**Kick-off memo: car park charging robot**

Our customer rents equipment to car park operators. Many of their sites have more parked electric cars than charging bays. They want a self-driving, wheeled robot with an arm that takes the gun from a fixed charger and plugs it into a parked car. It carries no energy for the car. Units will move between sites by van, get knocked by trolleys and be run by changing staff.

- 100 a year, at a build cost of no more than €35,000.
- Payload 12 kg at the gun, hanging cable included. Reach 1.25 m from the arm's turning centre, at heights of 0.6 to 1.0 m.
- Unplugging takes up to 140 N. The gun's release button needs 30 N over 15 mm. We may fit an adapter to each gun.
- Tool face to ISO 9409-1-50-4-M6, so that other tools fit.
- 48 V supply, with a draw of at most 2.2 kW. Six hours between charges at an average of 300 W.
- At most 850 mm wide, 1,200 mm long and 1,200 mm high with the arm stowed. At most 250 kg, for the van's tail lift.
- 1.2 m/s on the flat, wet ramps of 10 %, and drive kept over humps and hollows of 20 mm.
- Outdoors in rain, wheel spray and full sun, -10 to 35 °C.
- People share the lane: ISO 3691-4 and ISO 10218-1, with an emergency stop on every side.
- One person can push a dead unit away. Battery and electronics come out without removing the arm.

We have a general machine shop, sheet metal, welding, woodworking, plastics forming and printing. Outside suppliers cover moulding, all kinds of casting, forging, extrusion, gears, rubber, coating and circuit boards.

**Design reasoning**

**What the stretched arm asks of everything else**

The hardest case is 12 kg held far out to one side of a narrow base. It sets the joints, the frame and the way the wheels are hung, so I start there.

I take an upper arm of 610 mm, a forearm of 570 mm and a wrist whose last axis carries the coupler's nose 273 mm ahead. Stretched level, that is 1,453 mm from shoulder to gun. The load alone asks 12 × 9.81 × 1.453 = 171 N m of the shoulder. I estimate another 230 N m for the arm's own weight, so about 400 N m in all.

A ready-made arm would be quicker to design, but I expect it to take most of the €35,000, and it would still need weatherproofing. I build the joints from bought hollow strain wave reducers, frameless motors, brakes and bearings. One large joint for all six axes would be simplest. But the large reducer, motor and brake weigh about 7 kg against 1.4 kg for a small set. Three large ones at the wrist would add 16.8 × 9.81 × 1.18 = 194 N m at the shoulder, more than it could hold all day. So there are three sizes: large for J1 and J2, medium for the elbow, small for the three wrist axes.

| Joint | Asked (estimate) | Motor and gear, rated / peak | Reducer, mean / peak |
|---|---|---|---|
| J2 | 400 N m | 430 / 604 | 586 / 841 |
| J3 | 190 N m | 205 / 334 | 281 / 459 |
| J4, J5 | 47, 40 N m | 54 / 81 | 64 / 107 |

J2's rating is 0.112 N m/A × 32 A × 160 × 0.75 = 430 N m. On level ground J1 carries none of the weight, and J6 turns about the load's own line. The tilting load on each reducer's crossed roller bearing still has to be checked against its data sheet.

The upper arm is a 114.3 mm aluminium tube, bored to a 3.2 mm wall at its ends. At J2's 604 N m peak that gives about 20 MPa before the screw holes, so stress doesn't govern it. Where links meet, a spigot sits in a port with eight radial screws, and two dowels carry the torque. On the large joint each dowel sees 604 / (2 × 0.069) = 4.4 kN, or 87 MPa in shear on 8 mm.

**A base that rolls softly and stands hard**

Two driven wheels at mid-length let the robot turn on the spot, with castors at the corners. Six wheels fixed rigidly would leave a driven wheel hanging over a 20 mm hollow. Springs fix that but spoil the arm's footing. To keep half of a 460 N wheel load over 20 mm, a spring must be as soft as 11.5 N/mm. With three such wheels a side, the arm's 400 N m shifts 660 N across the track. One side sinks 19 mm, the other rises as much, and the gun moves about 92 mm.

So each driven wheel shares a rocker with the rear castor behind it, and there are no springs. The pivot is 165 mm from the axle and 245 mm from the castor, which gives the wheel 60 % of the rocker's load. With the centre of mass near mid-length, the pivots carry 410/575 of the weight, and the driven wheels 43 %, or 915 N at 218 kg. A hydraulic strut locks each rocker while the robot stands. Unlocked, the base would tip backward about the pivots, 165 mm behind the middle; locked, it tips about the castors at 410 mm. The safety controller therefore lets the arm unfold only when both struts report locked.

A 10 % ramp takes 214 N, plus some 43 N of rolling drag. That is 12.8 N m a wheel, against 22 N m rated from a bought 400 W drive.

The 250 kg limit leaves room for a steel frame, whose weight low down resists tipping. An aluminium one would be lighter and easier to tip. Laser-cut S235 plates, 6.35 mm for the floor and 4.76 mm on top, are welded to 38.1 mm square tube. The arm stands on a 19 mm plate over four posts.

**Holding a gun without fingers**

A jaw gripper needs its own drive and must find the handle exactly. Since we may adapt the guns, each gets a steel keeper with a cone. The coupler has a funnel 74 mm wide and an 850 N permanent magnet that lets go only when current flows, so a power failure drops nothing. After the 140 N pull, 710 N remains. A small actuator of 40 N and 20 mm works the gun's release button. A 3D camera below the coupler finds the inlet.

**Making a hundred a year**

The cost limit rules out large moulds. The deck and the end covers are 4 mm ABS, formed with 3° of draft. Front and rear shells share one tool, and so do both skirt ends; the upper side panels are cut flat. Joint housings are sand-cast A356, because milling them from solid would waste most of the block and a die would serve only 200 large ones a year. Their seats are turned afterwards. Casings, flanges and caps are turned from 6061. Rotor shafts are 42CrMo4 with a ground bearing seat. Small covers and conduit clamps are printed in ASA.

**Power, cables and rain**

The arm's outlet is limited to 36 A, and its moves are planned within the 1.73 kW that this gives at 48 V. With the 24 V converter's full 300 W that makes about 2.0 kW. The wheels don't drive while the arm works. Power, data and two safety lines run through the hollow joints on single cores. Camera data and coupler supply run outside in a 28.5 mm conduit, which slides in flared clamps.

Rubber T-profiles close the upper covers' seams, and formed arches keep the driven wheels' spray out of the electrical bay. Cooling air enters under the side panels' lower edges and leaves through louvres at the rear. Over 940 mm between its end screws, the deck grows 2.6 mm more than the steel by 55 °C, so its four rear screws sit in slots.

**Putting it together and keeping it on hire**

The frame is welded and coated first. Then come castors, rockers, struts, arches, battery and electronics. Joint modules are built on the bench, screwed into their housings and linked up, and their caps close last. The arm is lowered on to its foot, and the covers follow. The deck is split along the middle, so that its halves slide away round the standing arm. The battery comes out to the rear and the electronics tray to the side, once covers and scanner there are off. Two handles at the rear hold the wheel brakes open without power.

**Check against the brief**

- Cost: not costed; quotes for all pieces and the shop's hours have to be added up against the €35,000. Three joint sizes, shared forming tools, flat side panels and sand castings serve it.
- Payload 12 kg: missed so far at full stretch to the side, because the base is too easily tipped without its side supports. With them on it has to be tested, and so has the bearings' tilting load. The torques above hold with the load's centre at the coupler's nose. A gun whose centre lies 100 mm further ahead adds 12 N m, and J4 then needs 59 N m, above its rating but below its peak. So the arm controller must be set to let J4 carry such a gun for 20 s at most, and then to stop the arm for 5 s on its brakes. That heats the motor like a steady 59 × √(20 / 25) = 53 N m, under its rated 54. J4's brake also takes over whenever the arm stands still, and the motor's heating over a whole cycle has to be tested. So has that of J2, J3 and J5, which such a gun brings within 5 % of their ratings.
- Reach: met, 1.43 m at both height limits.
- Unplugging and release button: met by rating at the coupler, 850 N and 40 N over 20 mm; to be tested on real guns. At full stretch to the side the base misses it so far, as it does the payload. The pull runs 117 mm to one side of J4's axis and can add 16 N m there, so unplugging may also need more than J4's rating, though less than its peak. With the gun that lies further ahead it comes to 75 N m of the 81, so that pull has to be tried as well.
- Tool face: met, four M6 on 50 mm, with a 63 mm spigot, 31.5 mm recess and 6 mm dowel.
- 48 V and 2.2 kW: met, about 2.0 kW with the arm working. Driving at peak torque and full speed is 2 × 40 N m × 14 rad/s = 1.1 kW at the wheels.
- Six hours: 2.4 kWh gives 8 h at 300 W; to be tested.
- Size: met so far, 734 × 1,090 mm over the bumper and about 1,065 mm high. Folded in, the side supports may add 58 mm on each side, and must leave the scanners' view and the tray's way out free.
- Mass: met so far. I first estimated 195 kg, but adding up the pieces gives nearer 218 kg. The side supports and boots must stay within the 32 kg left, and it must be weighed with them on.
- Speed: met, 800°/s on a 100 mm radius is 1.4 m/s.
- Ramp: 915 N at a wet friction of 0.4 gives 366 N against 257 N; to be tested.
- Humps and hollows: met. 20 mm under one wheel turns its rocker 2.8° of the 6° it has.
- Rain, sun and heat: missed so far, because spray from the rear castors can enter the electrical bay: the floor stays open round their pads and in the slots where the rockers rise through it. Rubber boots must close both, still let the rockers swing their 6° each way, and keep out of the battery's way, which runs close beside them. Their folds and their fixing have to be worked out, and then rain, spray, sun and heat have to be tested. Sunlight makes bare ABS brittle, so the covers' sheet needs a top layer of ASA.
- Cold: not shown. The battery mustn't be charged below 0 °C and has no heater yet; it needs one, and a trial at -10 °C.
- Stops and standards: a stop button on all four sides is met. Scanners, bumper and safety circuits await assessment.
- Pushing a dead unit: to be tested with the arm folded, and missed so far with the arm out and the battery flat. The arm's brakes are lifted from the battery, so how to fold the arm when that is flat has to be worked out.
- Access: met, but the skirt's screws and the arm controller's are reached from below.
- Van, trolleys and changing staff: not shown. Lashing points have to be worked out, and knocks and operation by newcomers tried.

Some weak spots remain, and the thin margin against tipping can't stay. Two rockers and two fixed castors can't follow a twisted floor, so one front castor may float until the arm leans over it. The base then drops and takes the gun along, so the side supports must take up that gap first. Sideways I estimate about 570 N m of holding moment against 510 N m while unplugging at full stretch, 1 m up; a tipping test comes first. Those 12 % are too little for sloping ground and a moving arm, so the base needs supports that fold out on both sides before the arm does, checked by the safety controller as the struts are, and that go in by hand after it on a dead unit, which couldn't be pushed away otherwise. How far out they must stand, and how they fold and lock, has to be worked out; they cost money, floor beside the car and part of the 32 kg left under the limit. J2 turns only 186°, so the upper arm can't dip more than 3° below level. The set screws on the wrist's 1 mm cable tube, the upright seals, the deck gasket's tight holes and a wheel cable without a grip also need trials.

I haven't yet put the side supports, the castor boots, the battery's heater, the covers' layer of ASA, the lashing points or a way to fold the arm with a flat battery into the model that follows. All of them hold up its release.

design.py (build123d, millimetres) builds the pieces and their assembly, and ends with product, the parts list, where each made piece names the folder of its shop programs. Its other words: bodies: what moves as one, the first standing still; joins: how the copies of a body hold; joints: a tree, each at 0 in the pose drawn; stops: copies that meet at the end of a range; loops: pins that close a linkage; couples: gears, screws, belts and cables; rolls: how it runs on the floor; cables: drawn only; order: each copy with the way it comes from, and how far; show: about six seconds of the product at work; along: threaded on before the wire is fixed; yearly: how many are made in a year; spec: the ratings, loads, sizes and flows of such a product; drives: what moves each axis; tools: tool points with their payload. Part 1 of 5:

FILE: design.py
"""Mobile charging robot: a six-wheel base with a six-axis arm that takes a charger's gun to a parked car."""
import math
from collections import defaultdict
from functools import cache

from build123d import *


class Sizes:
    """A set of named sizes."""

    def __init__(self, **sizes):
        vars(self).update(sizes)


# ---- Covers
HALF_W, HALF_L, CORNER = 352, 520, 65
SKIN, SKIN_R, DRAFT = 4, 8, 3  # wall, edge radius and draft of the formed covers
SEAM_Y, SEAM_GAP = 415, 1  # the end covers meet the side covers here
SKIRT_Z, SKIRT_EDGE_Z, LEDGE_Z, NECK_TOP = 90, 260, 282, 324
NECK_W, NECK_L, NECK_R = 310, 440, 20  # back wall of the scanner groove
BAY_Z, BAY_W, BAY_FLARE, BAY_DRAFT, BAY_NOTCH, HEAD_NOTCH = 218, 49, 45, 2, 64, 51  # the scanner's recess
SHELL_Z, SHELL_TOP = 318, 501
PANEL_DEEP, PANEL_MOUTH, PANEL_W, PANEL_TOP = 25, 230, 200, 491
PANEL_Y = HALF_L - PANEL_DEEP
DECK_Z, DECK_LOW, DECK_RIM_Z, DECK_W, DECK_L = 525, 502, 511, 292, 484
EAR, EAR_Y, EAR_RUN = 7, 400, 45  # the deck swells over each corner, and drips clear of the wall there
ARM_OPENING, CONDUIT_D = 200, 28.5
CABLE_BUSH = (20, 16, 22, 26, 2)  # hole, bore, length, flange and its thickness
CONDUIT_AT, GLAND_D, GLAND_RISE, GLAND_RUN, GLAND_TURN = (102, -164), 34, 42, 42, -88  # the conduit's elbow on the arm plate
GLAND_EARS, GLAND_FOOT = 46, 4
DECK_SCREWS = {-1: [(-101, -474), (-10, -474), (-10, -346), (-171, 285), (-10, 0), (-10, 466)],
               1: [(101, -474), (171, 285), (10, 0), (10, 466)]}
DECK_SLOT, DECK_WASHER = (9, 4.5), (4.3, 12, 1)  # at the screws behind the middle, where the ABS slides as it grows in the sun
STANDOFF_FLATS = {16: 7, 35: 8}  # by length
POD, POD_AT, POD_WALL = (46, 76, 28), (154, -246), 2.5
POD_SCREWS, ANTENNA, ANTENNA_STUD = (-29, 29), (32, 44, 12), (12, 12)
LIGHT_Z, LIGHT_H, LIGHT_T, LIGHT_FROM, LIGHT_TO = 235, 28, 4, 245, 425
LIGHT_LEAD_X = 258
SCREEN_Z, SCREEN_VIEW, SCREEN_CUT, BEZEL, BEZEL_T = 405, (154, 88), (162, 94), (196, 118), 1.52
BEZEL_NOTCH = (15, 10)
BEZEL_SCREWS = [(x, y) for a, b in ((41, 52), (88, 20)) for x in (-a, a) for y in (-b, b)]
SWITCH_HOLE, STOP_AT, STOP_DISC = 22.3, (-147, 405), 60
BUTTON_X, BUTTON_Z, LEGEND, LEGEND_RISE = (130, 181), (437, 377), (34, 13, 1), 24
SONAR_AT, SONAR_D = (253, 450), 18
FAN_X, FAN, FAN_PITCH, DOCK, DOCK_PITCH, POWER_Z, POWER_X = 135, (80, 25), 71.5, (110, 50, 14), 94, 455, 55  # rear panel
VENT_W, VENT_PITCH, VENT_L = 6, 11, (44, 62, 70, 70, 62, 44)
SEAM_SEAL, DECK_GASKET = (1.3, 10, 1.5), (228, 22, 14)  # web, flange and its thickness; diameter, free thickness and land round the conduit's elbow
RIM_SEAL = (3, 5)  # a like T lies in the walls' seams: how far its flange reaches behind its own wall, and behind the next cover
LOUVRE, LOUVRE_MOUTH, LOUVRE_SEAT, SLAT_PITCH = (84, 84, 12), (62, 72), 5, 8  # over each fan's slots
REAR_STOP_AT, SOUNDER_AT = (0, 445), (-78, 340)
WELL_Z, WELL_MOUTH, WELL_RIM, WELL_FLOOR, WELL_DEEP = 390, 80, 100, 64, 22  # the flanks' stop buttons stand in wells, inside the bumper's line
TOW_AT, TOW_D, TOW_L, TOW_PULL = (140, 108), 12, 40, 8  # the handles in the rear skirt that free the wheels' brakes
BRACKET_T, BRACKET_R, BRACKET_LEGS, BRACKET_HOLES = 2.66, 3, (44, 28), (32, 18)
BRACKET_L, BRACKET_X, BRACKET_Y, SKIRT_BRACKET_Y = 60, 155, 350, 300
COVER_HOLE = 7  # for M5, with room for the ABS to grow in the sun
BUMPER_Z, BUMPER_H, BUMPER_T, BUMPER_GAP = 71, 36, 25, 2
BUMPER_LEAD_D = 6
BAR_W, BAR_L, BAR_R, BAR = 342, 520, 75, (6.35, 31.75)  # outside of the steel bar behind the bumper
BAR_LEAN, BAR_LEAN_Y = 9, 400  # toward each corner the bumper draws in under the skirt

# ---- Frame and running gear
FLOOR_Z, FLOOR_T, FLOOR, FLOOR_R = 128, 6.35, (684, 1020), 56
FLOOR_TOP = FLOOR_Z + FLOOR_T
FLOOR_CUTS = [(284, 0, 140, 212), (177, 0, 106, 124), (236.5, 312, 21, 108), (254, 411, 116, 114)]  # x, y, width, length: wheel, drive, swing arm, rear castor
TOP_Z, TOP_T, TOP = 486, 4.76, (684, 970)
TOP_WINDOWS = [(165, 85, 270, 330), (165, 392, 270, 104), (235, -180, 130, 160), (135, -420, 230, 56)]
TUBE, TUBE_WALL, TUBE_R = 38.1, 3, 4.5
UNDER_TOP = TOP_Z - TOP_T
POST_L = UNDER_TOP - FLOOR_TOP
ARM_Y, PEDESTAL, OUTER_POST = -240, 110, (275, 300)
SILL_X, SILL_FROM, SILL_TO, SILL_WALL, SILL_R = 66, -400, 190, 6.35, 9.5
OUTRIGGER_L = OUTER_POST[0] - SILL_X - TUBE
STAY_T, STAY_Z, STAY_GAP = 7.94, (298, 326, 346), 1  # heights of its underside, step and top
SILL_TOP = FLOOR_TOP + TUBE
HANGER_LEGS, HANGER_T, HANGER_R, HANGER_W, HANGER_HOLE, HANGER_X, HANGER_Y = (42, 64), 4.76, 5, 40, 28, 90, (255, 132)
ARM_PLATE, ARM_PLATE_T, ARM_BOLTS, ARM_BORE = 280, 19, (123, 58), 40
CASTOR_AT, CASTOR_HOLES, CASTOR_PLATE, CASTOR_TRAIL, CASTOR_D = (254, 410), (80, 60), (100, 85, 3), 26, 100
CASTOR_PAD = (104, 90, FLOOR_T)
WHEEL_D, WHEEL_W, TRACK, WHEEL_PCD, WHEEL_WEB = 200, 50, 604, 52, 12
AXLE_Z = WHEEL_D / 2
# Each swing arm is a rocker: it shares its load 3 to 2 between a drive wheel and a rear castor, so that all six wheels bear with no spring.
# A strut over the castor locks it whenever the robot stands, so that the arm works from a rigid base on all six wheels.
PIVOT_Y, PIVOT_Z, SWING_X, SWING_T, SWING_TURN = 165, 85, 230, 12.7, 6
SWING_HEAD, SWING_BEAM, SWING_KNEE, SWING_TAIL = 132, 60, 105, (36, 16)  # round the drive; the beam's depth; where it rises; its depths over the castor
DRIVE_D, DRIVE_L, DRIVE_FLANGE, DRIVE_PCD, DRIVE_PILOT, DRIVE_NOSE, DRIVE_OUT = 96, 90, (124, 8), 110, 80, 36, 52
DRIVE_END = -DRIVE_FLANGE[1] - DRIVE_L
DRIVE_LEADS, DRIVE_SOCKET = ((-14, 7), (0, 5)), (12, 10)  # place and diameter of the motor's cable and the safety encoder's; their sockets on the motor's end
LEVER_AT, LEVER_ARM = (47, DRIVE_END + 14), 33  # the pivot of the brake's release lever, and how far out its wire pulls
GROMMET_AT, GROMMET_D, GROMMET_SQUEEZE = (24, -7), 32, 1
STRUT_Z, STRUT_D, STRUT_L, STRUT_ROD, STRUT_EYE, STRUT_VALVE = (152, 322), 24, 115, (10, 100), (18, 11.6), (22, 46, 95)  # its eyes' heights; valve: diameter, reach, height
SHOULDER_SCREW, LUG_R = (10, 12, 8, 13), 13  # ISO 7379: shoulder, its length, thread, its length
ARCH_X, ARCH_Y, ARCH_Z = (116, 204, 256, 343), (72, 110), (192, 226)  # narrow and low over the drive, wide and high over the wheel
ARCH_FLANGE, ARCH_SCREWS = [(106, 88), (200, 133), (347, 133)], [(150, 99), (330, 124)]  # one half
CHEEK_X, CHEEK_T, CHEEK_BACK, CHEEK_R = (175, 251), 7.94, 35, 19
PIN_D, PIN_HEAD, STOP_L, STOP_D, END_PLAY = 16, (22, 4), 85, 24, 0.8
PIN_GRIP = CHEEK_X[1] - CHEEK_X[0] + 2 * CHEEK_T + END_PLAY
CLIP_D, CLIP_T = 12, 1.3
BOSS_D, BUSH = 34, (20, 20, 26, 2)  # bush: outside, length, flange, its thickness
BOSS_L = CHEEK_X[1] - CHEEK_X[0] - 2 * BUSH[3] - END_PLAY
SCANNER, SCANNER_Z, SCANNER_Y, SCANNER_BACK, SCANNER_HOLES = (60, 60, 48), 223, 478, 432, (44, 28)
FLANK_SCANNER, FLANK_NOTCH_Z = (270, -185), 250  # the back of the right one, and the foot of its notch in the skirt
STAND_W, STAND_FOOT, STAND_TOP, STAND_HOLES = 100, 46, 310, (30, 41)
BATTERY, BATTERY_Y, BATTERY_HOLES = (330, 210, 250), 300, (360, 130)
TRAY, TRAY_Y, TRAY_LIP, TRAY_T, MOUNT, MOUNT_Y = (490, 292), 42, 20, 2.66, (25, 30), 128
TRAY_Z = SILL_TOP + MOUNT[1]
CONTROLLER, CONTROLLER_Y, CONTROLLER_PITCH, CONTROLLER_SOCKETS = (170, 220, 110), -250, 180, 6
# Units on the tray: size, places, number of sockets, with fins or not
UNITS = {"Wheel controller": ((140, 96, 40), [(-165, -58)], 5, True), "Safety controller": ((50, 96, 110), [(-55, -58)], 12, False),
         "Converter": ((70, 96, 40), [(20, -58)], 2, True), "Contactor": ((44, 60, 60), [(86, -40), (136, -76)], 3, False),
         "Breaker": ((30, 80, 70), [(182, -58)], 2, False), "Fuse holder": ((24, 70, 60), [(218, -58)], 2, False),
         "Computer": ((170, 96, 60), [(-150, 60)], 8, True),
         "Router": ((90, 70, 30), [(-5, 60)], 8, False), "Inertial unit": ((40, 40, 24), [(75, 60)], 1, False)}
UNIT_EAR, UNIT_FOOT, SOCKET = 10, 2, (11, 9, 8)
HUB_BOARD, HUB_AT, HUB_HOLES, HUB_RISE, BOARD_T = (116, 84), (172, 60), (106, 74), 8, 1.6
HUB_OUTLETS = [(x, y) for y in (-33, 33) for x in (-36, -18, 0, 18, 36)]

# ---- Arm. Each joint is drawn about its reducer's seat, z toward the output and x toward the port for the next link.
# gear_torques: the reducer's nominal, highest mean and peak torque; kt: the motor's N m for each A of a phase's crest; amps: that crest, all day and at the peak
# cap_ring: the depth of the housing's rear ring; the cap's screws go into blind holes in it, so that no water passes the gasket by them
LARGE = Sizes(name="Large", barrel=168, length=177, cap=12, cap_r=7, port_at=94, port_out=100, wall=5, lap=15, spigot=138, rear_bore=144, ring=14, cap_ring=13, cap_screw_l=16, screw=5, port_screw_l=20, dowel=(8, 20),
              gear=40, ratio=160, gear_torques=(382, 586, 841), speed=120, gear_grams=(3450, 1150, 400),
              flange_d=160, flange_t=11, pcd=146, gear_screw=6, body=127, depth=36, out_z=27, in_z=43, gear_bore=42, gear_shaft=52,
              out_d=112, out_pcd=84, in_d=62, in_pcd=52, in_screw=4, counterbore=11.1, gear_screw_l=30, out_screw_l=16,
              stator=115, stack=25, coil=6.5, gap_d=87, rotor_bore=72, rim=2.8, slots=24, poles=28, torque=4.3, kt=0.112, amps=(32, 45), motor_grams=(549, 370, 367),
              casing_d=134, casing_t=6, bearing=(35, 47, 7), tube_bearing=(30, 37, 4), tube_bore=26, shaft_bore=31.5,
              brake=(96, 22), brake_pcd=84, brake_screw=4, brake_screw_l=30, brake_torque=5, brake_grams=(620, 70), encoder_l=11, lead_d=7, core_d=1.3)
MEDIUM = Sizes(name="Medium", barrel=148, length=155, cap=11.5, cap_r=6, port_at=80, port_out=88, wall=4.5, lap=13, spigot=122, rear_bore=126, ring=12, cap_ring=11, cap_screw_l=16, screw=4, port_screw_l=16, dowel=(6, 16),
               gear=32, ratio=120, gear_torques=(178, 281, 459), speed=150, gear_grams=(2250, 720, 230),
               flange_d=138, flange_t=10, pcd=126, gear_screw=5, body=110, depth=31, out_z=24, in_z=38, gear_bore=32, gear_shaft=40,
               out_d=92, out_pcd=72, in_d=50, in_pcd=41, in_screw=3, counterbore=9.5, gear_screw_l=25, out_screw_l=12,
               stator=100, stack=15, coil=6, gap_d=75, rotor_bore=62, rim=2.5, slots=24, poles=28, torque=2.4, kt=0.12, amps=(19, 31), motor_grams=(255, 250, 177),
               casing_d=116, casing_t=5, bearing=(25, 37, 7), tube_bearing=(20, 27, 4), tube_bore=17, shaft_bore=21.5,
               brake=(80, 18), brake_pcd=72, brake_screw=3, brake_screw_l=25, brake_torque=3.2, brake_grams=(370, 45), encoder_l=11, lead_d=5.5, core_d=1.1)
SMALL = Sizes(name="Small", barrel=102, length=112, cap=14, cap_r=4, port_at=54, port_out=62, wall=4, lap=9.5, spigot=80, rear_bore=80, ring=9, cap_ring=10, cap_screw_l=20, screw=3, port_screw_l=12, dowel=(4, 12),
              gear=20, ratio=100, gear_torques=(52, 64, 107), speed=180, gear_grams=(670, 230, 80),
              flange_d=93, flange_t=7, pcd=85, gear_screw=3, body=70, depth=21, out_z=19, in_z=26.5, gear_bore=21, gear_shaft=26,
              out_d=60, out_pcd=46, in_d=36, in_pcd=29, in_screw=3, counterbore=6.35, gear_screw_l=16, out_screw_l=10,
              stator=70, stack=10, coil=5, gap_d=51, rotor_bore=40, rim=2, slots=18, poles=20, torque=0.75, kt=0.12, amps=(6, 9), motor_grams=(89, 103, 72),
              casing_d=77, casing_t=4, bearing=(20, 27, 4), tube_bearing=(15, 21, 4), tube_bore=13, shaft_bore=16,
              brake=(60, 11), brake_pcd=52, brake_screw=3, brake_screw_l=16, brake_torque=1, brake_grams=(130, 15), encoder_l=10, lead_d=3, core_d=1)
GEAR_EFFICIENCY = 0.75
WRIST_AMPS = 8.2  # what one wrist joint draws at 48 V at its peak torque and full speed, with its copper loss and its brake
# Drive boards with their encoder rings. screws: their number and first angle; tracks: the chip and the master track's pole pairs, of the output's ring and the motor's;
# each socket has its ways, radius and angle, and its pins lie outside the rings; the motor's differs from the bus's in its ways, against swapped plugs
BIG_BOARD = Sizes(name="Large", d=116, flat=50, hole=27, pcd=72, screws=(4, 45), motor_ring=(50, 64.5), ring_seat=52, output_ring=44.5, amps=LARGE.amps[1],
                  tracks=(("iC-MU200", 32), ("iC-MU150", 64)), lead_x=55.5, sockets={"port": (16, 43, 0), "tube": (16, 49, 180), "motor": (22, 49, 270), "wrist": (10, 49, 90)})
SMALL_BOARD = Sizes(name="Small", d=78, flat=33, hole=14, pcd=53, screws=(3, 90), motor_ring=(30, 44.5), ring_seat=33, output_ring=29, amps=SMALL.amps[1],
                    tracks=(("iC-MU", 32), ("iC-MU200", 32)), lead_x=35, sockets={"port": (10, 30, 50), "tube": (10, 31, 180), "motor": (14, 31, 270)})
WAY_PITCH, SOCKET_H, MATED_H, PIN_HOLE, PIN_TAIL, PEG_Y = 3, 9.9, 17.3, 1.02, 3.2, -2.44  # Micro-Fit 3.0, upright
# Encoder chips: a pole's width on the master track, how far inside it the nonius track lies, and the package
READERS = {"iC-MU": Sizes(pole=1.28, apart=3.6, side=5, package="DFN 16"), "iC-MU150": Sizes(pole=1.5, apart=3.6, side=5, package="DFN 16"),
           "iC-MU200": Sizes(pole=2, apart=4, side=7, package="QFN 48")}
BRIDGE_ROW, BRIDGE_PITCH, BRIDGE_APART, TRANSISTOR = 12.5, 12, 5.9, (5, 6, 1)  # the large bridge: inward of the motor's socket, from phase to phase, within a phase
# Its heat goes through a soft pad, a block and a second pad into the cap. Pads: length, width, free and squeezed thickness
HEAT_BLOCK, HEAT_BLOCK_Y, HEAT_EAR, BRIDGE_PAD, CAP_PAD = (60, 20), -31.5, (9, 6), (38, 9, 3.5, 3), (40, 20, 2, 1.5)
LIP_SQUEEZE, BAND_GRIP, RUBBER_GRIP = 0.5, 0.6, 0.3  # how far seals, bands and sleeves are drawn into their seats
RING_T, READER_T, READER_GAP, WAVE_T, GASKET_T, GASKET_GAP, BAND_T, CAP_WALL, JOINT_GAP = 2, 1, 0.5, 0.6, 1, 0.85, 1.5, 2, 1
PORT_PLAY, DOWEL_EASE = 0.1, 0.2  # round a spigot, for the sealant; round a dowel in the port's wall, for the retaining compound
PORT_SCREWS, PORT_DOWELS = (45, 75, 105, 135, 225, 255, 285, 315), (90, 270)  # under the band; the dowels carry the torque
LEAD_ANGLE = 15  # where the motor's lead leaves the casing's rear face, beside the brake
TUBE_BOSS, HUB_SCREWS, HUB_SCREW_L = (6, 7), (45, 135), 12  # set screws hold the cable tube in a boss of this wall and height, and the encoder hub
for j, board in ((LARGE, BIG_BOARD), (MEDIUM, BIG_BOARD), (SMALL, SMALL_BOARD)):
    j.board = board
    j.mouth = j.out_z - 2  # the housing's end at the output
    j.face = j.mouth + JOINT_GAP  # the next link's port begins here
    j.rear, j.port_z, j.port_d = j.mouth - j.length, j.mouth - j.port_at, j.barrel - 8
    j.band_d = j.port_d - 2 * BAND_T
    j.seal_bore, j.seal_d, j.cap_pcd = j.band_d - 10, j.flange_d + 2, j.rear_bore + 7
    j.flange_top = j.face + j.lap
    j.web = j.flange_top - j.out_z - j.gear_screw - 0.5  # under the heads of the output flange's screws
    j.hub = j.stack + 6
    j.hub_end = -j.in_z - j.hub
    j.stack_z = j.hub_end + 2
    j.coil_floor = j.stack_z - j.coil - 2
    j.casing_end = j.coil_floor - j.bearing[2] - 2.5
    j.bearing_top = j.casing_end + WAVE_T + j.bearing[2]
    j.lead_r = (j.brake[0] + j.lead_d + 2) / 2 + 0.3
    j.brake_end = j.casing_end - j.brake[1]
    j.encoder_top = j.brake_end - 0.5
    j.ring_z = j.encoder_top - j.encoder_l - RING_T
    j.board_z = j.ring_z - READER_GAP - READER_T
    j.headroom = j.board_z - BOARD_T - (j.rear - j.cap + CAP_WALL)  # from the board to the cap's floor
    j.brake_bore = min(j.bearing[0] + 6, j.bearing[1] - 5)  # of the brake's friction plate, which backs the whole wave washer
    j.flats = j.bearing[0] - 1
    j.rpm = j.speed * j.ratio // 6
    j.rated, j.peak = [int(j.kt * amps * j.ratio * GEAR_EFFICIENCY) for amps in j.amps]  # at the joint, within the reducer's mean and peak torque
JOINT_SIZES = (LARGE, MEDIUM, SMALL)

SHOULDER_Z, UPPER_ARM, FOREARM, FOREARM_X = 674, 610, 570, 36
UPPER_DROP, FOREARM_RISE, TOOL_TILT = 3, 19.3, 11  # the folded pose, in degrees from level
FOOT_Z, FOOT_D, FOOT_PCD, FOOT_RIM, FOOT_FLARE, FOOT_SEAT = TOP_Z + ARM_PLATE_T, 196, 176, 14, 30, 10
FOOT_H = SHOULDER_Z - LARGE.port_at - JOINT_GAP - FOOT_Z
UPPER_X = LARGE.port_out + JOINT_GAP + LARGE.port_at
UPPER_TUBE, FORE_TUBE, LINK_WALL, LAP_WALL, LINK_LAP, LINK_SCREWS = 114.3, 82.55, 4, 3.2, 24, 6  # the tubes' ends are bored to the thinner wall
FLARES = {"Large": (UPPER_TUBE, 56), "Medium": (UPPER_TUBE, 36), "Small": (FORE_TUBE, 24)}  # tube and length of each socket
ELBOW_OUT, ELBOW_NECK, ELBOW_BEND, ELBOW_RUN = UPPER_X - MEDIUM.port_at - JOINT_GAP - FOREARM_X, 19, 77, 80
UPPER_TUBE_L = UPPER_ARM - LARGE.port_out - MEDIUM.port_out - FLARES["Large"][1] - FLARES["Medium"][1]
FORE_TUBE_L = FOREARM - ELBOW_RUN - SMALL.port_out - FLARES["Small"][1]
CLAMPS_AT, CLAMP_W, CLAMP_WALL, CLAMP_SPREAD = {UPPER_TUBE: (78, 198), FORE_TUBE: (163, 313)}, 16, 4, 33  # along the tubes
EYE_D, EYE_FLARE = CONDUIT_D + 2, 2  # the throat of a clamp's eye, and how far it flares on each side at its mouths
FLANGE_L = 48
TIE_MOUNT, TIE_MOUNT_Z = (8, 5), -11  # a small knob on top of the first wrist joint
ISO_SPIGOT, ISO_RECESS, ISO_PCD, ISO_DOWEL = (63, 6.5), (31.5, 6.2), 50, 6  # ISO 9409-1-50-4-M6

# ---- Tool, drawn on the flange's face: z forward, y up
PLATE_T, PLATE_LIP, PLATE_BOSS = 10, 3, 14
DOWEL_SLOT = (ISO_DOWEL + 1, ISO_DOWEL + 0.04)  # radial: the spigot centres the plate, and the dowel only sets its angle
PLATE_OUTLINE = [(45, 45), (45, -30), (59, -76), (59, -128)]  # its right half
COUPLER, COUPLER_WALL, COUPLER_R, COUPLER_END = 88.9, 3.2, 6, 170
COUPLER_SEAT, COUPLER_LAP = 83.3, 24  # the tube's ends are milled to this square and depth
PLUG, PLUG_RELIEF = COUPLER_SEAT - 0.1, 0.8  # what fits in them
COUPLER_NOTCHES, NOTCH_DEEP = [(0, 1, 12), (-35, -1, 4), (35, -1, 4), (5, 0, 8)], 6  # in its mouth: place, wall (top, bottom or both sides) and width
COUPLER_SCREWS = (24, PLATE_T + 7, COUPLER_END - 13)  # across, at the plate, at the nose
DRAIN_D, DRAIN_Z = 5, PLATE_T + PLATE_BOSS + 2  # in the tube's floor, which is lowest at the plate when the arm is folded
NOSE_L, FUNNEL, MAGNET, MAGNET_POLE, MAGNET_SINK = 54, (74, 66.5, 16), (65, 36), 34, 46  # depths
NOSE_CORNER, SEAT_SENSOR, COIL_LEAD_Y = 34, (4, 26), 11  # two pins below, the sensor at the top right
CAMERA, CAMERA_Y, CAMERA_HOLES, WINDOWS, WINDOW_D, WINDOW_Y = (190, 60, 130), -100, (100, 36), (-55, -8, 55), 25, 8
CAMERA_LID, CAMERA_SCREWS = 14, ((12, 110), (12, 20))  # its front cover, and the heads on each side
RELEASE_COVER, RELEASE_AT, RELEASE_POSTS = (58, 100, 30), (-4, 90), [(-20, -20), (20, 36)]
PUSHER, PUSHER_Z, PUSHER_ROD, PUSHER_STROKE, PUSHER_EARS = (16, 14, 76), 92, 7, 20, 24
JUNCTION_BOX, JUNCTION_AT, JUNCTION_POSTS = (42, 64, 24), (11, 108), [(-13, -24), (13, 4)]
COVER_WALL, PAD, PAD_Z, PAD_SINK = 2, (86, 70, 14), 128, 1.2
HOLDER_DROP, HOLDER_X, HOLDER_HOLES, HOLDER_T = 152, -14, (11, -120), 10  # end of the conduit
HOLDER_LUGS, HOLDER_SLIT, HOLDER_SCREW_X = (5, 7.5), 2, -23

PITCH = {3: 0.5, 4: 0.7, 5: 0.8, 6: 1, 8: 1.25, 10: 1.5}
CLEAR = {3: 3.4, 4: 4.5, 5: 5.5, 6: 6.6, 8: 9, 10: 11}
SUNK = {3: 6.72, 4: 8.96, 5: 11.2}  # heads of ISO 10642
CLINCH = {3: (4.2, 6.3, 1.5), 4: (5.4, 7.9, 2), 5: (6.4, 8.7, 2)}  # self-clinching nuts: hole, body, height
WELD_NUT = {8: (10.5, 14, 6.5), 10: (12.5, 17, 8)}  # DIN 929: pilot, flats, height
UP, DOWN = (Align.CENTER, Align.CENTER, Align.MIN), (Align.CENTER, Align.CENTER, Align.MAX)
OVER = Rot(180, 0, 0)


# ================================================================ Sketches and holes
def slope(degrees):
    return math.tan(math.radians(degrees))


def polar(r, degrees, z=0):
    return Vector(r * math.cos(math.radians(degrees)), r * math.sin(math.radians(degrees)), z)


def frame(origin, z, x=None):
    return Plane(origin, x_dir=x, z_dir=z).location


def ring(pcd, count, z=0, start=0):
    return [Pos(polar(pcd / 2, start + 360 * k / count, z)) for k in range(count)]


def grid(dx, dy, z=0):
    return [Pos(x, y, z) for x in (-dx / 2, dx / 2) for y in (-dy / 2, dy / 2)]


def radial(d, z, angles):
    return [frame(polar(d / 2, a, z), polar(1, a), (0, 0, 1)) for a in angles]


def corners(points):
    """Lines and arcs (start, end, centre) round points (u, v); a third number is a radius, or a chamfer if negative."""
    flat, cut = [Vector(p[0], p[1]) for p in points], []
    for k, p in enumerate(points):
        here, size = flat[k], p[2] if len(p) > 2 else 0
        a, b = (flat[k - 1] - here).normalized(), (flat[(k + 1) % len(flat)] - here).normalized()
        half = math.radians(a.get_angle(b)) / 2
        back = size / math.tan(half) if size > 0 else -size
        cut.append((here + a * back, here + b * back, here + (a + b).normalized() * size / math.sin(half) if size > 0 else None))
    runs = [run for k, c in enumerate(cut) for run in (c, (c[1], cut[(k + 1) % len(cut)][0], None))]
    return [run for run in runs if (run[1] - run[0]).length > 1e-6]


def shape(points, plane=Plane.XY):
    edges = [Edge.make_line(a, b) if c is None else Edge.make_three_point_arc(a, c + (a + b - c * 2).normalized() * (a - c).length, b)
             for a, b, c in corners(points)]
    return Face(Wire(edges)).moved(plane.location)


def section(points):
    """Half section of a turned piece from (diameter, z)."""
    return shape([(p[0] / 2, *p[1:]) for p in points], Plane.XZ)


def strip(line, t, r):
    """Section of sheet t thick that is bent along a middle line, with inside radius r."""
    flat = [Vector(*p) for p in line]
    normals = [Vector(0, 0, 1).cross(b - a).normalized() for a, b in zip(flat, flat[1:])]
    sides = {1: [], -1: []}
    for k, p in enumerate(flat):
        n, m = normals[max(k - 1, 0)], normals[min(k, len(normals) - 1)]
        turn = n.cross(m).Z
        for side in sides:
            q = p + (n + m) * (side * t / 2 / (1 + n.dot(m)))
            sides[side].append((q.X, q.Y, 0 if abs(turn) < 1e-6 else r if turn * side > 0 else r + t))
    return shape(sides[1] + sides[-1][::-1], Plane.XZ)


def holes(at, d, depth, kind="drill", blind=False, sink=0, pitch=None):
    """Like holes that run down the z of their places. kind: drill, tap, ream, or cut (by the cutter or laser that cuts the outline)."""
    return Sizes(at=list(at), d=d, depth=depth, kind=kind, blind=blind, sink=sink, pitch=pitch or PITCH.get(d))


def cut_holes(*sets):
    for h in sets:
        with Locations(*h.at):
            with Locations((0, 0, 0.5)):
                Cylinder(h.d / 2, h.depth + (0.5 if h.blind else 1), align=DOWN, mode=Mode.SUBTRACT)
            if h.kind == "tap" and h.blind:  # the core hole goes on under the thread
                Cylinder((h.d - h.pitch) / 2, h.depth + 2 * h.pitch, align=DOWN, mode=Mode.SUBTRACT)
            if h.sink:
                with Locations((0, 0, 0.5)):
                    Cone(h.d / 2, h.sink / 2 + 0.5, (h.sink - h.d) / 2 + 0.5, align=DOWN, mode=Mode.SUBTRACT)


def creases(part, inside):
    """The sharp edges of a part whose middles pass a test."""
    faces = defaultdict(list)
    for face in part.faces():
        for edge in face.edges():
            faces[edge].append(face)
    return [e for e, f in faces.items() if len(f) == 2 and inside(e @ 0.5) and f[0].normal_at(e @ 0.5).get_angle(f[1].normal_at(e @ 0.5)) > 2]


def block(x0, x1, y0, y1, z0, z1):
    return Solid.make_box(x1 - x0, y1 - y0, z1 - z0, Plane((x0, y0, z0)))


def turned(points, *sets):
    """A piece revolved from its half section, with its holes."""
    with BuildPart() as piece:
        revolve(section(points), Axis.Z)
        cut_holes(*sets)
    return piece.part


def sleeve(bore, outside, z0, z1, edge=0.3):
    return [(bore, z0, -edge), (outside, z0, -edge), (outside, z1, -edge), (bore, z1, -edge)]


# ================================================================ Covers
OVERRUN = 30  # the forming tools run on past the trim lines
FRONT = Plane.XZ.offset(HALF_L).location
PANEL = Plane.XZ.offset(PANEL_Y).location
SIDE_PANEL_Z, COVER_SCREW_Z = (SHELL_Z + SHELL_TOP) / 2, UNDER_TOP - BRACKET_HOLES[1]
# The rear shell and the side panels come off from outside, for the battery, the tray and the arm controller
REAR_SHELL_SCREWS = [PANEL * Pos(x, COVER_SCREW_Z) for x in (-BRACKET_X, BRACKET_X)]
SIDE_PANEL_SCREWS = [Pos(y, COVER_SCREW_Z - SIDE_PANEL_Z, SKIN) for y in (-BRACKET_Y, 0, BRACKET_Y)]
WELL_AT = Pos(0, WELL_Z - SIDE_PANEL_Z)
SIDE_SEAL_L, UPRIGHT_SEAL_L = 2 * SEAM_Y - SEAM_GAP, (SHELL_TOP + DECK_LOW) / 2 - RIM_SEAL[0] - SHELL_Z


def end_plan(w, l, r, grow=0):
    """Plan of an end cover, whose sides lean in for draft."""
    back = -SEAM_Y + 2 * OVERRUN
    nose, tail = (w + grow + (y + SEAM_Y) * slope(DRAFT) for y in (-l - grow, back))
    return [(-nose, -l - grow, r + grow), (nose, -l - grow, r + grow), (tail, back), (-tail, back)]


@cache
def skirt_end_body():
    low, high, back = SKIRT_Z - OVERRUN, NECK_TOP + OVERRUN, -SEAM_Y + OVERRUN
    with BuildPart() as body:
        extrude(shape(end_plan(HALF_W, HALF_L, CORNER), Plane.XY.offset(low)), SKIRT_EDGE_Z + 32 - low)
        chamfer(body.faces().sort_by(Axis.Z)[-1].edges().filter_by(lambda e: (e @ 0.5).Y < back), 32)
        ledge = Plane((0, LEDGE_Z - SKIRT_EDGE_Z - HALF_L, LEDGE_Z), z_dir=(0, -slope(DRAFT), 1))
        split(bisect_by=ledge, keep=Keep.BOTTOM)
        extrude(shape(end_plan(NECK_W, NECK_L, NECK_R), Plane.XY.offset(SKIRT_EDGE_Z)), high - SKIRT_EDGE_Z)
        rise = LEDGE_Z + 12 - BAY_Z
        wide = BAY_W + rise * slope(BAY_FLARE)
        bay = shape([(-BAY_W, BAY_Z), (BAY_W, BAY_Z), (wide, BAY_Z + rise), (-wide, BAY_Z + rise)], Plane.XZ.offset(HALF_L + 1))
        add(Solid.extrude(bay, (0, HALF_L + 1 - NECK_L, (HALF_L + 1 - NECK_L) * slope(BAY_DRAFT))), mode=Mode.SUBTRACT)
        split(bisect_by=Plane.XZ.offset(-back))
        fillet(creases(body.part, lambda p: p.Y < back - 1 and low + 1 < p.Z < high - 1), SKIN_R)
    return body.part


@cache
def shell_end_body():
    low, high, back = SHELL_Z - OVERRUN, SHELL_TOP + OVERRUN, -SEAM_Y + OVERRUN
    with BuildPart() as body:
        extrude(shape(end_plan(HALF_W, HALF_L, CORNER), Plane.XY.offset(low)), high - low)
        with BuildPart(mode=Mode.SUBTRACT):
            extrude(shape([(-PANEL_MOUTH, -HALF_L), (PANEL_MOUTH, -HALF_L), (PANEL_W, -PANEL_Y), (-PANEL_W, -PANEL_Y)], Plane.XY.offset(low)), high - low)
            split(bisect_by=Plane((0, -HALF_L, PANEL_TOP), z_dir=(0, slope(DRAFT), 1)), keep=Keep.BOTTOM)
        split(bisect_by=Plane.XZ.offset(-back))
        fillet(creases(body.part, lambda p: p.Y < back - 1 and low + 1 < p.Z < high - 1), SKIN_R - 1)
    return body.part


@cache
def deck_body():
    low = DECK_LOW - OVERRUN / 2
    lean = (DECK_RIM_Z - low) * slope(DRAFT)
    w, l = HALF_W + lean, HALF_L + lean
    side = [(w + EAR, -l, CORNER + EAR), (w + EAR, -EAR_Y, 200), (w, EAR_RUN - EAR_Y, 200)]
    side += [(x, -y, r) for x, y, r in side[::-1]]
    with BuildPart() as body:
        extrude(shape(side + [(-x, -y, r) for x, y, r in side], Plane.XY.offset(low)), DECK_Z + 2 - low, taper=DRAFT)
        with BuildPart(mode=Mode.INTERSECT) as roof:
            for plane, flat, edge, mode in ((Plane.XZ, DECK_W, HALF_W, Mode.ADD), (Plane.YZ, DECK_L, HALF_L, Mode.INTERSECT)):
                eaves = DECK_Z - (DECK_Z - DECK_RIM_Z) * 1.4
                out = flat + (edge - flat) * 1.4
                extrude(shape([(-out, low), (out, low), (out, eaves), (flat, DECK_Z), (-flat, DECK_Z), (-out, eaves)], plane), 2 * HALF_L, both=True, mode=mode)
            fillet(creases(roof.part, lambda p: p.Z > eaves + 1), 2 * SKIN_R)
        fillet(creases(body.part, lambda p: p.Z > low + 1), SKIN_R - 1)
    return body.part


@cache
def forming_tool(body):
    """What lies inside a cover's wall."""
    return body().solid().offset_3d(None, -SKIN)


@cache
def skin(body):
    return body().solid() - forming_tool(body)


def skirt_end_holes():
    leads = [FRONT * Pos(x, LIGHT_Z) for x in (-LIGHT_LEAD_X, LIGHT_LEAD_X)]
    return [holes(leads, 6, SKIN)]


def bay_notch():
    """The scanner stands through this notch in the groove's back wall."""
    low, shoulder = SCANNER_Z - 1, SCANNER_Z + SCANNER[2] + 2
    half = [(BAY_NOTCH / 2, low, 5), (BAY_NOTCH / 2, shoulder, 5), (HEAD_NOTCH / 2, shoulder, 1), (HEAD_NOTCH / 2, NECK_TOP + 12, 5)]
    return half + [(-x, z, r) for x, z, r in half[::-1]]


@cache
def make_skirt_end():
    with BuildPart() as skirt:
        add(skin(skirt_end_body))
        add(block(-2 * HALF_W, 2 * HALF_W, -2 * HALF_L, -SEAM_Y, SKIRT_Z, NECK_TOP), mode=Mode.INTERSECT)
        extrude(shape(bay_notch(), Plane.XZ.offset(NECK_L - 2 * SKIN)), 6 * SKIN, mode=Mode.SUBTRACT)
        cut_holes(*skirt_end_holes())
    return skirt.part


def tow_holes():
    return holes([FRONT * Pos(x, TOW_AT[1]) for x in (TOW_AT[0], -TOW_AT[0])], TOW_D + 0.5, SKIN)


@cache
def make_rear_skirt_end():
    with BuildPart() as skirt:
        add(make_skirt_end())
        cut_holes(tow_holes())
    return skirt.part


def skirt_side_line():
    """Middle line of the skirt's section, with the ledge falling outward."""
    half, ledge = SKIN / 2, LEDGE_Z + (HALF_L - SEAM_Y - LEDGE_Z + SKIRT_EDGE_Z) * slope(DRAFT)
    edge, x = SKIRT_EDGE_Z - half * slope(22.5), HALF_W - half
    knee = x - (ledge - half - edge)
    return [(x, SKIRT_Z), (x, edge), (knee, ledge - half), (NECK_W - half, ledge - half + (knee - NECK_W + half) * slope(DRAFT)), (NECK_W - half, NECK_TOP)]


@cache
def make_skirt_side():
    with BuildPart() as side:
        extrude(strip(skirt_side_line(), SKIN, SKIN_R - SKIN), SEAM_Y - SEAM_GAP, both=True)
        with Locations((NECK_W, FLANK_SCANNER[1], FLANK_NOTCH_Z)):
            Box(HALF_W, BAY_NOTCH, NECK_TOP, align=UP, mode=Mode.SUBTRACT)
    return side.part


def sonar_places():
    return [FRONT * Pos(x, SONAR_AT[1]) for x in (-SONAR_AT[0], SONAR_AT[0])]


def button_places():
    return [PANEL * Pos(x, z) for z in BUTTON_Z for x in BUTTON_X]


def front_shell_holes():
    return [holes([PANEL * Pos(*STOP_AT), *button_places()], SWITCH_HOLE, SKIN, "cut"), holes(sonar_places(), SONAR_D + 0.4, SKIN, "cut"),
            holes([PANEL * Pos(x, SCREEN_Z + z) for x, z in BEZEL_SCREWS], 4, SKIN)]


def rear_shell_holes():
    fans = [PANEL * Pos(x, SCREEN_Z) * at for x in (-FAN_X, FAN_X) for at in grid(FAN_PITCH, FAN_PITCH)]
    dock = [PANEL * Pos(x, BUTTON_Z[1]) for x in (-DOCK_PITCH / 2, DOCK_PITCH / 2)]
    return [holes([PANEL * Pos(*at) for at in ((-POWER_X, POWER_Z), REAR_STOP_AT, (POWER_X, POWER_Z), (0, BUTTON_Z[1]), SOUNDER_AT)], SWITCH_HOLE, SKIN, "cut"),
            holes(sonar_places(), SONAR_D + 0.4, SKIN, "cut"), holes(fans + dock, CLEAR[4], SKIN), holes(REAR_SHELL_SCREWS, COVER_HOLE, SKIN)]


def fan_slots():
    return [(x, SCREEN_Z + (k - (len(VENT_L) - 1) / 2) * VENT_PITCH, l) for x in (-FAN_X, FAN_X) for k, l in enumerate(VENT_L)]


@cache
def shell_end():
    return skin(shell_end_body) & block(-2 * HALF_W, 2 * HALF_W, -2 * HALF_L, -SEAM_Y, SHELL_Z, SHELL_TOP)


@cache
def make_front_shell():
    with BuildPart() as shell:
        add(shell_end())
        with BuildSketch(Plane(PANEL)):
            with Locations((0, SCREEN_Z)):
                RectangleRounded(*SCREEN_CUT, 4)
        extrude(amount=2 * SKIN, both=True, mode=Mode.SUBTRACT)
        cut_holes(*front_shell_holes())
    return shell.part


@cache
def make_rear_shell():
    with BuildPart() as shell:
        add(shell_end())
        with BuildSketch(Plane(PANEL)):
            for x, z, length in fan_slots():
                with Locations((x, z)):
                    SlotOverall(length, VENT_W)
        extrude(amount=2 * SKIN, both=True, mode=Mode.SUBTRACT)
        cut_holes(*rear_shell_holes())
    return shell.part


@cache
def make_side_panel():
    """The fans draw their air from under its lower edge, where no rain falls."""
    with BuildPart() as panel:
        with BuildSketch():
            RectangleRounded(2 * (SEAM_Y - SEAM_GAP), SHELL_TOP - SHELL_Z, 1)
        extrude(amount=SKIN)
        cut_holes(holes(SIDE_PANEL_SCREWS, COVER_HOLE, SKIN, "cut"), holes([WELL_AT * Pos(0, 0, SKIN)], WELL_MOUTH, SKIN, "cut"))
    return panel.part


@cache
def make_stop_well():
    """Its rim is cemented behind a side panel, and its wall drains outward."""
    back = -WELL_DEEP - SKIN
    return turned([(SWITCH_HOLE, back), (WELL_FLOOR + 2 * SKIN, back), (WELL_RIM, -2), (WELL_RIM, 0), (WELL_MOUTH, 0), (WELL_FLOOR, -WELL_DEEP), (SWITCH_HOLE, -WELL_DEEP)])


@cache
def make_wall_seal(length):
    """Its web is squeezed in a seam at y = 0, and its flange laps both covers from behind, at x = 0."""
    (web, _, t), (own, over) = SEAM_SEAL, RIM_SEAL
    with BuildPart() as seal:
        extrude(shape([(-t, -own), (0, -own), (0, -web / 2), (SKIN - 0.5, -web / 2), (SKIN - 0.5, web / 2), (0, web / 2), (0, over), (-t, over)]), length / 2, both=True)
    return seal.part


@cache
def make_end_rim_seal():
    """The same T round the top of an end shell: its flange stands up inside the deck's rim, so that run-off drains outward."""
    (web, _, t), (own, over), z = SEAM_SEAL, RIM_SEAL, (SHELL_TOP + DECK_LOW) / 2
    with BuildPart() as seal:
        extrude(shape(end_plan(HALF_W, HALF_L, CORNER, -0.5), Plane.XY.offset(z)), web / 2, both=True)
        extrude(shape(end_plan(HALF_W, HALF_L, CORNER, -SKIN), Plane.XY.offset(z - own)), own + over)
        extrude(shape(end_plan(HALF_W, HALF_L, CORNER, -SKIN - t), Plane.XY.offset(z)), 2 * over, both=True, mode=Mode.SUBTRACT)
        split(bisect_by=Plane.XZ.offset(SEAM_Y - SEAM_GAP / 2))
    return seal.part


def deck_holes(side):
    pod = Pos(side * POD_AT[0], POD_AT[1], DECK_Z)
    return [holes([Pos(x, y, DECK_Z) for x, y in DECK_SCREWS[side] if (x, y) not in IN_SLOTS], 5, SKIN), holes([pod * Pos(0, y) for y in POD_SCREWS], CLEAR[3], SKIN),
            holes([pod], ANTENNA_STUD[0] + 0.4, SKIN, "cut")]


def deck_slots(side):
    with BuildSketch(Plane.XY.offset(DECK_Z - SKIN)) as slots:
        with Locations(*[at for at in DECK_SCREWS[side] if at in IN_SLOTS]):
            SlotOverall(*DECK_SLOT, rotation=90)
    return slots.sketch.faces()


def deck_notch():
    """It opens toward the seam, so that the right half slides off past the conduit's elbow."""
    (x, y), r = CONDUIT_AT, GLAND_D / 2 + 1.5
    return shape([(r, y - r, 5), (x + r, y - r, r), (x + r, y + r, r), (r, y + r, 5)], Plane.XY.offset(DECK_Z - SKIN))


@cache
def make_deck(side):
    with BuildPart() as deck:
        add(skin(deck_body))
        add(block(*sorted((side * SEAM_GAP / 2, side * 2 * HALF_W)), -2 * HALF_L, 2 * HALF_L, DECK_LOW, 2 * DECK_Z), mode=Mode.INTERSECT)
        cut_holes(holes([Pos(0, ARM_Y, DECK_Z)], ARM_OPENING, SKIN, "cut"), *deck_holes(side))
        extrude(deck_slots(side), 2 * SKIN, both=True, mode=Mode.SUBTRACT)
        if side > 0:
            extrude(deck_notch(), 2 * SKIN, both=True, mode=Mode.SUBTRACT)
    return deck.part


@cache
def make_seam_seal(end):
    """A T of rubber from the arm's opening to one end: its web is squeezed between the deck's halves, and its flange lies under both."""
    web, wide, t = SEAM_SEAL
    along, inside = sorted((ARM_Y + end * ARM_OPENING / 2, end * 2 * HALF_L)), forming_tool(deck_body)
    with BuildPart() as seal:
        add(inside & block(-wide / 2, wide / 2, *along, DECK_LOW + RIM_SEAL[1], DECK_Z))
        add(inside.moved(Pos(0, -end * t, -t)), mode=Mode.SUBTRACT)
        add(skin(deck_body) & block(-web / 2, web / 2, *along, DECK_LOW, 2 * DECK_Z))
    return seal.part


def deck_gasket_holes():
    return holes([Pos(x, y - ARM_Y, DECK_GASKET[1]) for x, y in ON_ARM_PLATE], 8.2, DECK_GASKET[1])  # for a standoff

@cache
def make_deck_gasket():
    """Soft foam between arm plate and deck, which grips the foot's rim and the conduit's elbow, and closes the opening round them."""
    (d, t, land), x, y = DECK_GASKET, CONDUIT_AT[0], CONDUIT_AT[1] - ARM_Y
    with BuildPart() as gasket:
        with BuildSketch():
            Circle(d / 2)
            with Locations((x / 2, y)):
                SlotCenterToCenter(x, GLAND_D + 2 * land)
            Circle(FOOT_D / 2 - RUBBER_GRIP, mode=Mode.SUBTRACT)
            with Locations((x, y)):
                Circle(GLAND_D / 2 - RUBBER_GRIP, mode=Mode.SUBTRACT)
        extrude(amount=t)
        cut_holes(deck_gasket_holes())
    return gasket.part


def hood(size, wall, edge, posts=()):
    """An open box with broken edges that stands on z = 0, with posts for M3 screws."""
    with BuildPart() as box:
        with BuildSketch():
            RectangleRounded(size[0], size[1], 4)
        extrude(amount=size[2])
        chamfer(box.faces().sort_by(Axis.Z)[-1].edges(), edge)
        with BuildSketch():
            RectangleRounded(size[0] - 2 * wall, size[1] - 2 * wall, 2)
        extrude(amount=size[2] - wall - 0.5, mode=Mode.SUBTRACT)
        for x, y in posts:
            with Locations((x, y)):
                Cylinder(4.5, size[2] - 1, align=UP)
            cut_holes(holes([Pos(x, y, size[2])], 3.6, size[2], sink=SUNK[3]))
    return box.part


@cache
def make_antenna_pod():
    with BuildPart() as pod:
        add(hood(POD, POD_WALL, 2))
        with Locations(*[(0, y) for y in POD_SCREWS]):
            Cylinder(4, POD[2] - 1, align=UP)
        cut_holes(holes([Pos(0, y) * OVER for y in POD_SCREWS], 2.3, 12, blind=True))
    return pod.part


def light_band(t, h, short):
    """A band round the skirt's front right corner, about z = 0."""
    with BuildPart() as band:
        extrude(shape(end_plan(HALF_W, HALF_L, CORNER, t)), h / 2, both=True)
        extrude(shape(end_plan(HALF_W, HALF_L, CORNER)), h, both=True, mode=Mode.SUBTRACT)
        add(block(LIGHT_FROM + short, 2 * HALF_W, -2 * HALF_L, -LIGHT_TO - short, -h, h), mode=Mode.INTERSECT)
    return band.part


@cache
def make_light_lens():
    with BuildPart() as lens:
        add(light_band(LIGHT_T, LIGHT_H, 0))
        add(light_band(LIGHT_T - 1.6, 13, 3), mode=Mode.SUBTRACT)  # room for the tape
    return lens.part


@cache
def make_light_tape():
    return light_band(1.8, 12, 6)


def screen_frame(t):
    with BuildPart() as bezel:
        with BuildSketch():
            RectangleRounded(BEZEL[0], BEZEL[1] - 2 * BEZEL_NOTCH[1], 2)
            RectangleRounded(BEZEL[0] - 2 * BEZEL_NOTCH[0], BEZEL[1], 2)
            RectangleRounded(*SCREEN_VIEW, 1, mode=Mode.SUBTRACT)
            with Locations(*BEZEL_SCREWS):
                Circle(CLEAR[3] / 2, mode=Mode.SUBTRACT)
        extrude(amount=t)
    return bezel.part


@cache
def make_screen_bezel():
    return screen_frame(BEZEL_T)


@cache
def make_screen_gasket():
    """The bezel squeezes it on to both the glass and the shell."""
    return screen_frame(GASKET_T)


BRACKET_LINE = [(BRACKET_LEGS[0], BRACKET_T / 2), (BRACKET_T / 2, BRACKET_T / 2), (BRACKET_T / 2, BRACKET_LEGS[1])]


def folded(line, t, r, width, *sets):
    with BuildPart() as sheet:
        extrude(strip(line, t, r), width / 2, both=True)
        cut_holes(*sets)
    return sheet.part


def bracket_holes():
    """For clinch nuts: one toward the frame, one toward the cover."""
    return holes([Pos(BRACKET_HOLES[0], 0, BRACKET_T), frame((BRACKET_T, 0, BRACKET_HOLES[1]), (1, 0, 0))], CLINCH[5][0], BRACKET_T)


@cache
def make_cover_bracket():
    return folded(BRACKET_LINE, BRACKET_T, BRACKET_R, BRACKET_L, bracket_holes())


def bar_corners(inset, short=0):
    """The left half of a bumper's plan, from the middle of the flank to the end."""
    w, l, knee = BAR_W - inset, BAR_L - inset, BAR_LEAN_Y - inset * slope(BAR_LEAN / 2)
    return [(-w, -short), (-w, -knee), ((l - knee) * slope(BAR_LEAN) - w, -l)]


def bar_path(inset, short=0):
    half = bar_corners(inset, short)
    line = Wire.make_polygon(half + [(-x, y) for x, y in half[::-1]], close=False)
    return line.fillet_2d(BAR_R - inset, [v for v in line.vertices() if v.Y < -2 * BUMPER_GAP])


def bar_holes():
    return [holes([frame((0, -BAR_L, 0), (0, -1, 0))], BUMPER_LEAD_D, BAR[0])]  # for the edge's lead


@cache
def make_bumper_bar():
    with BuildPart() as bar:
        with BuildSketch(Plane.XZ):
            with Locations((BAR[0] / 2 - BAR_W, 0)):
                Rectangle(*BAR)
        sweep(path=bar_path(BAR[0] / 2))
        cut_holes(*bar_holes())
    return bar.part


@cache
def make_bumper_edge():
    out, half = -BAR_W - BUMPER_T, BUMPER_H / 2
    with BuildPart() as edge:
        sweep(shape([(-BAR_W, -half), (-BAR_W, half), (out + 2, half, 6), (out, 5, 20), (out + 7, -half, 14)], Plane.XZ.offset(BUMPER_GAP)), bar_path(0, BUMPER_GAP))
    return edge.part


# ================================================================ Frame and running gear
SIDES = (-1, 1)
ARM_BOLT_SPOTS = [(sx * a, sy * b) for a, b in (ARM_BOLTS, ARM_BOLTS[::-1]) for sx in SIDES for sy in SIDES]
CASTOR_SPOTS = [(sx * CASTOR_AT[0], sy * CASTOR_AT[1]) for sy in SIDES for sx in SIDES]
POST_SPOTS = [(sx * PEDESTAL, ARM_Y + sy * PEDESTAL) for sx in SIDES for sy in SIDES] + [(sx * OUTER_POST[0], sy * OUTER_POST[1]) for sx in SIDES for sy in SIDES]
STANDOFF_SPOTS = DECK_SCREWS[-1] + DECK_SCREWS[1]
ON_ARM_PLATE = [(x, y) for x, y in STANDOFF_SPOTS if max(abs(x), abs(y - ARM_Y)) < ARM_PLATE / 2]
IN_SLOTS = [(x, y) for x, y in STANDOFF_SPOTS if y > 0]
ENDS = (Location(), Rot(0, 0, 180))  # front and rear, or right and left
STANDS = [end * frame((*at, FLOOR_TOP), (0, 0, 1), out) for at, out in (((0, -SCANNER_BACK), (0, -1, 0)), (FLANK_SCANNER, (1, 0, 0))) for end in ENDS]
STAND_SPOTS = [tuple((at * Pos(STAND_HOLES[0], s * STAND_HOLES[1])).position)[:2] for at in STANDS for s in SIDES]
CONTROLLER_SPOTS = [(x * SILL_X, CONTROLLER_Y + y * CONTROLLER_PITCH / 2) for x in SIDES for y in SIDES]
BUMPER_LEAD_Y = BAR_L - 28
HANGERS = [frame((s * HANGER_X, BAR[0] - BAR_L, FLOOR_Z), (0, 0, -1), (0, 1, 0)) for s in SIDES]
HANGERS += [frame((s * (BAR_W - BAR[0]), -y, FLOOR_Z), (0, 0, -1), (-s, 0, 0)) for y in HANGER_Y for s in SIDES]
HANGER_SPOTS = [tuple((end * at * Pos(HANGER_HOLE, 0)).position)[:2] for end in ENDS for at in HANGERS]


def cover_screw_spots(end_y, along):
    """Where the covers' brackets are screwed to a plate."""
    inset = SKIN + BRACKET_HOLES[0]
    return [(x * BRACKET_X, y * (end_y - inset)) for y in SIDES for x in SIDES] + [(x * (HALF_W - inset), y) for x in SIDES for y in along]


SKIRT_SPOTS, SHELL_SPOTS = cover_screw_spots(HALF_L, (-SKIRT_BRACKET_Y, SKIRT_BRACKET_Y)), cover_screw_spots(PANEL_Y, (-BRACKET_Y, 0, BRACKET_Y))


def castor_holes(at=Location()):
    """For the weld nuts over a castor."""
    return holes([at * p for p in grid(*CASTOR_HOLES, FLOOR_T)], WELD_NUT[8][0] + 0.1, FLOOR_T, "cut")


def both_sides(half, z):
    """An outline that is symmetric about y = 0."""
    return shape([(x, -y) for x, y in half] + half[::-1], Plane.XY.offset(z))


@cache
def arch_body():
    (inner, knee, step, outer), (narrow, wide), low = ARCH_X, ARCH_Y, FLOOR_TOP + SKIN
    with BuildPart() as body:
        add(block(inner - OVERRUN, outer + OVERRUN, -wide - 1.5 * OVERRUN, wide + 1.5 * OVERRUN, low - 3 * SKIN, low))
        for half, top in zip(([(inner, narrow), (knee, wide), (outer, wide)], [(step, wide), (outer, wide)]), ARCH_Z):
            extrude(both_sides(half, low), top - low, taper=DRAFT)
        fillet(creases(body.part, lambda p: step < p.X < step + SKIN_R and abs(p.Y) < 1 and p.Z < ARCH_Z[0] + 1), SKIN)
        fillet(creases(body.part, lambda p: p.Z > low + 1), SKIN_R + 2)
        fillet(creases(body.part, lambda p: p.Z > low - 1 and inner - 1 < p.X < outer + 1 and abs(p.Y) < wide + 1), SKIN / 2)
    return body.part


def arch_holes():
    return holes([Pos(x, s * y, FLOOR_TOP + SKIN) for x, y in ARCH_SCREWS for s in SIDES], 5, SKIN)


@cache
def make_wheel_arch():
    """It shuts a wheel and its drive out of the electrical bay."""
    with BuildPart() as arch:
        add(skin(arch_body))
        extrude(both_sides(ARCH_FLANGE, FLOOR_TOP - 1), ARCH_Z[1], mode=Mode.INTERSECT)
        cut_holes(arch_holes())
    return arch.part


def floor_holes():
    def on(spots):
        return [Pos(x, y, FLOOR_T) for x, y in spots]
    battery = [Pos(0, BATTERY_Y, FLOOR_T) * at for at in grid(*BATTERY_HOLES)]
    return [*[castor_holes(Pos(x, y)) for x, y in CASTOR_SPOTS[:2]], holes(on(SKIRT_SPOTS + CONTROLLER_SPOTS), COVER_HOLE, FLOOR_T, "cut"),
            holes(on(STAND_SPOTS + HANGER_SPOTS) + battery, 6, FLOOR_T, "tap"),
            holes(on([(0, s * BUMPER_LEAD_Y) for s in SIDES]), 10, FLOOR_T, "cut"), holes(on([(s * GROMMET_AT[0], GROMMET_AT[1]) for s in SIDES]), GROMMET_D, FLOOR_T, "cut"),
            holes(on(tuple((end * at).position)[:2] for end in ENDS for at in arch_holes().at), 4, FLOOR_T, "tap")]


@cache
def make_floor_plate():
    with BuildPart() as plate:
        with BuildSketch():
            RectangleRounded(*FLOOR, FLOOR_R)
            for x, y, w, l in FLOOR_CUTS:
                with Locations((-x, y), (x, y)):
                    RectangleRounded(w, l, 6, mode=Mode.SUBTRACT)
        extrude(amount=FLOOR_T)
        cut_holes(*floor_holes())
    return plate.part


def top_holes():
    def on(spots, y0=0):
        return [Pos(x, y + y0, TOP_T) for x, y in spots]
    return [holes(on(ARM_BOLT_SPOTS, ARM_Y), WELD_NUT[10][0] + 0.1, TOP_T, "cut"), holes(on(SHELL_SPOTS), CLEAR[5], TOP_T, "cut"),
            holes(on([(0, ARM_Y)]), ARM_BORE, TOP_T, "cut"), holes(on([CONDUIT_AT]), CABLE_BUSH[0] + 1, TOP_T, "cut"),
            holes(on(s for s in STANDOFF_SPOTS if s not in ON_ARM_PLATE), 4, TOP_T, "tap")]


@cache
def make_top_plate():
    with BuildPart() as plate:
        with BuildSketch():
            RectangleRounded(*TOP, 40)
            for x, y, w, l in TOP_WINDOWS:
                with Locations((-x, y), (x, y)):
                    RectangleRounded(w, l, 20, mode=Mode.SUBTRACT)
        extrude(amount=TOP_T)
        cut_holes(*top_holes())
    return plate.part


def square_tube(side, wall, r, length, *sets):
    with BuildPart() as tube:
        with BuildSketch():
            RectangleRounded(side, side, r)
            RectangleRounded(side - 2 * wall, side - 2 * wall, r - wall, mode=Mode.SUBTRACT)
        extrude(amount=length)
        cut_holes(*sets)
    return tube.part


def post_holes():
    return [holes([frame((TUBE / 2, 0, 40), (1, 0, 0))], 4, TUBE_WALL)]  # vent for welding


@cache
def make_post():
    return square_tube(TUBE, TUBE_WALL, TUBE_R, POST_L, *post_holes())


def sill_holes():
    def on(y, pitch):
        return [frame((0, TUBE / 2, SILL_TO - y + s * pitch / 2), (0, 1, 0)) for s in SIDES]
    return [holes(on(TRAY_Y, 2 * MOUNT_Y), 6, SILL_WALL, "tap"), holes(on(CONTROLLER_Y, CONTROLLER_PITCH), COVER_HOLE, TUBE)]


@cache
def make_sill():
    return square_tube(TUBE, SILL_WALL, SILL_R, SILL_TO - SILL_FROM, *sill_holes())


@cache
def make_outrigger():
    """It stiffens the floor toward a front castor, or over a swing arm's pivot."""
    return square_tube(TUBE, TUBE_WALL, TUBE_R, OUTRIGGER_L)


# Stays stand out from the posts behind the skirt's neck and the upper covers: the post's distance from the middle, then theirs
STAYS = {"Front stay": (PEDESTAL - ARM_Y, NECK_L, PANEL_Y), "Rear stay": (OUTER_POST[1], NECK_L, HALF_L), "Side stay": (OUTER_POST[0], NECK_W, HALF_W)}


@cache
def make_stay(name):
    post, *covers = STAYS[name]
    (neck, shell), (low, step, top) = [round(cover - SKIN - STAY_GAP - post - TUBE / 2) for cover in covers], STAY_Z
    with BuildPart() as stay:
        extrude(shape([(0, low), (neck, low, 3), (neck, step, 1), (shell, step, 3), (shell, top, 3), (0, top)]), STAY_T)
        if name == "Rear stay":
            cut_holes(stay_holes())
    return stay.part
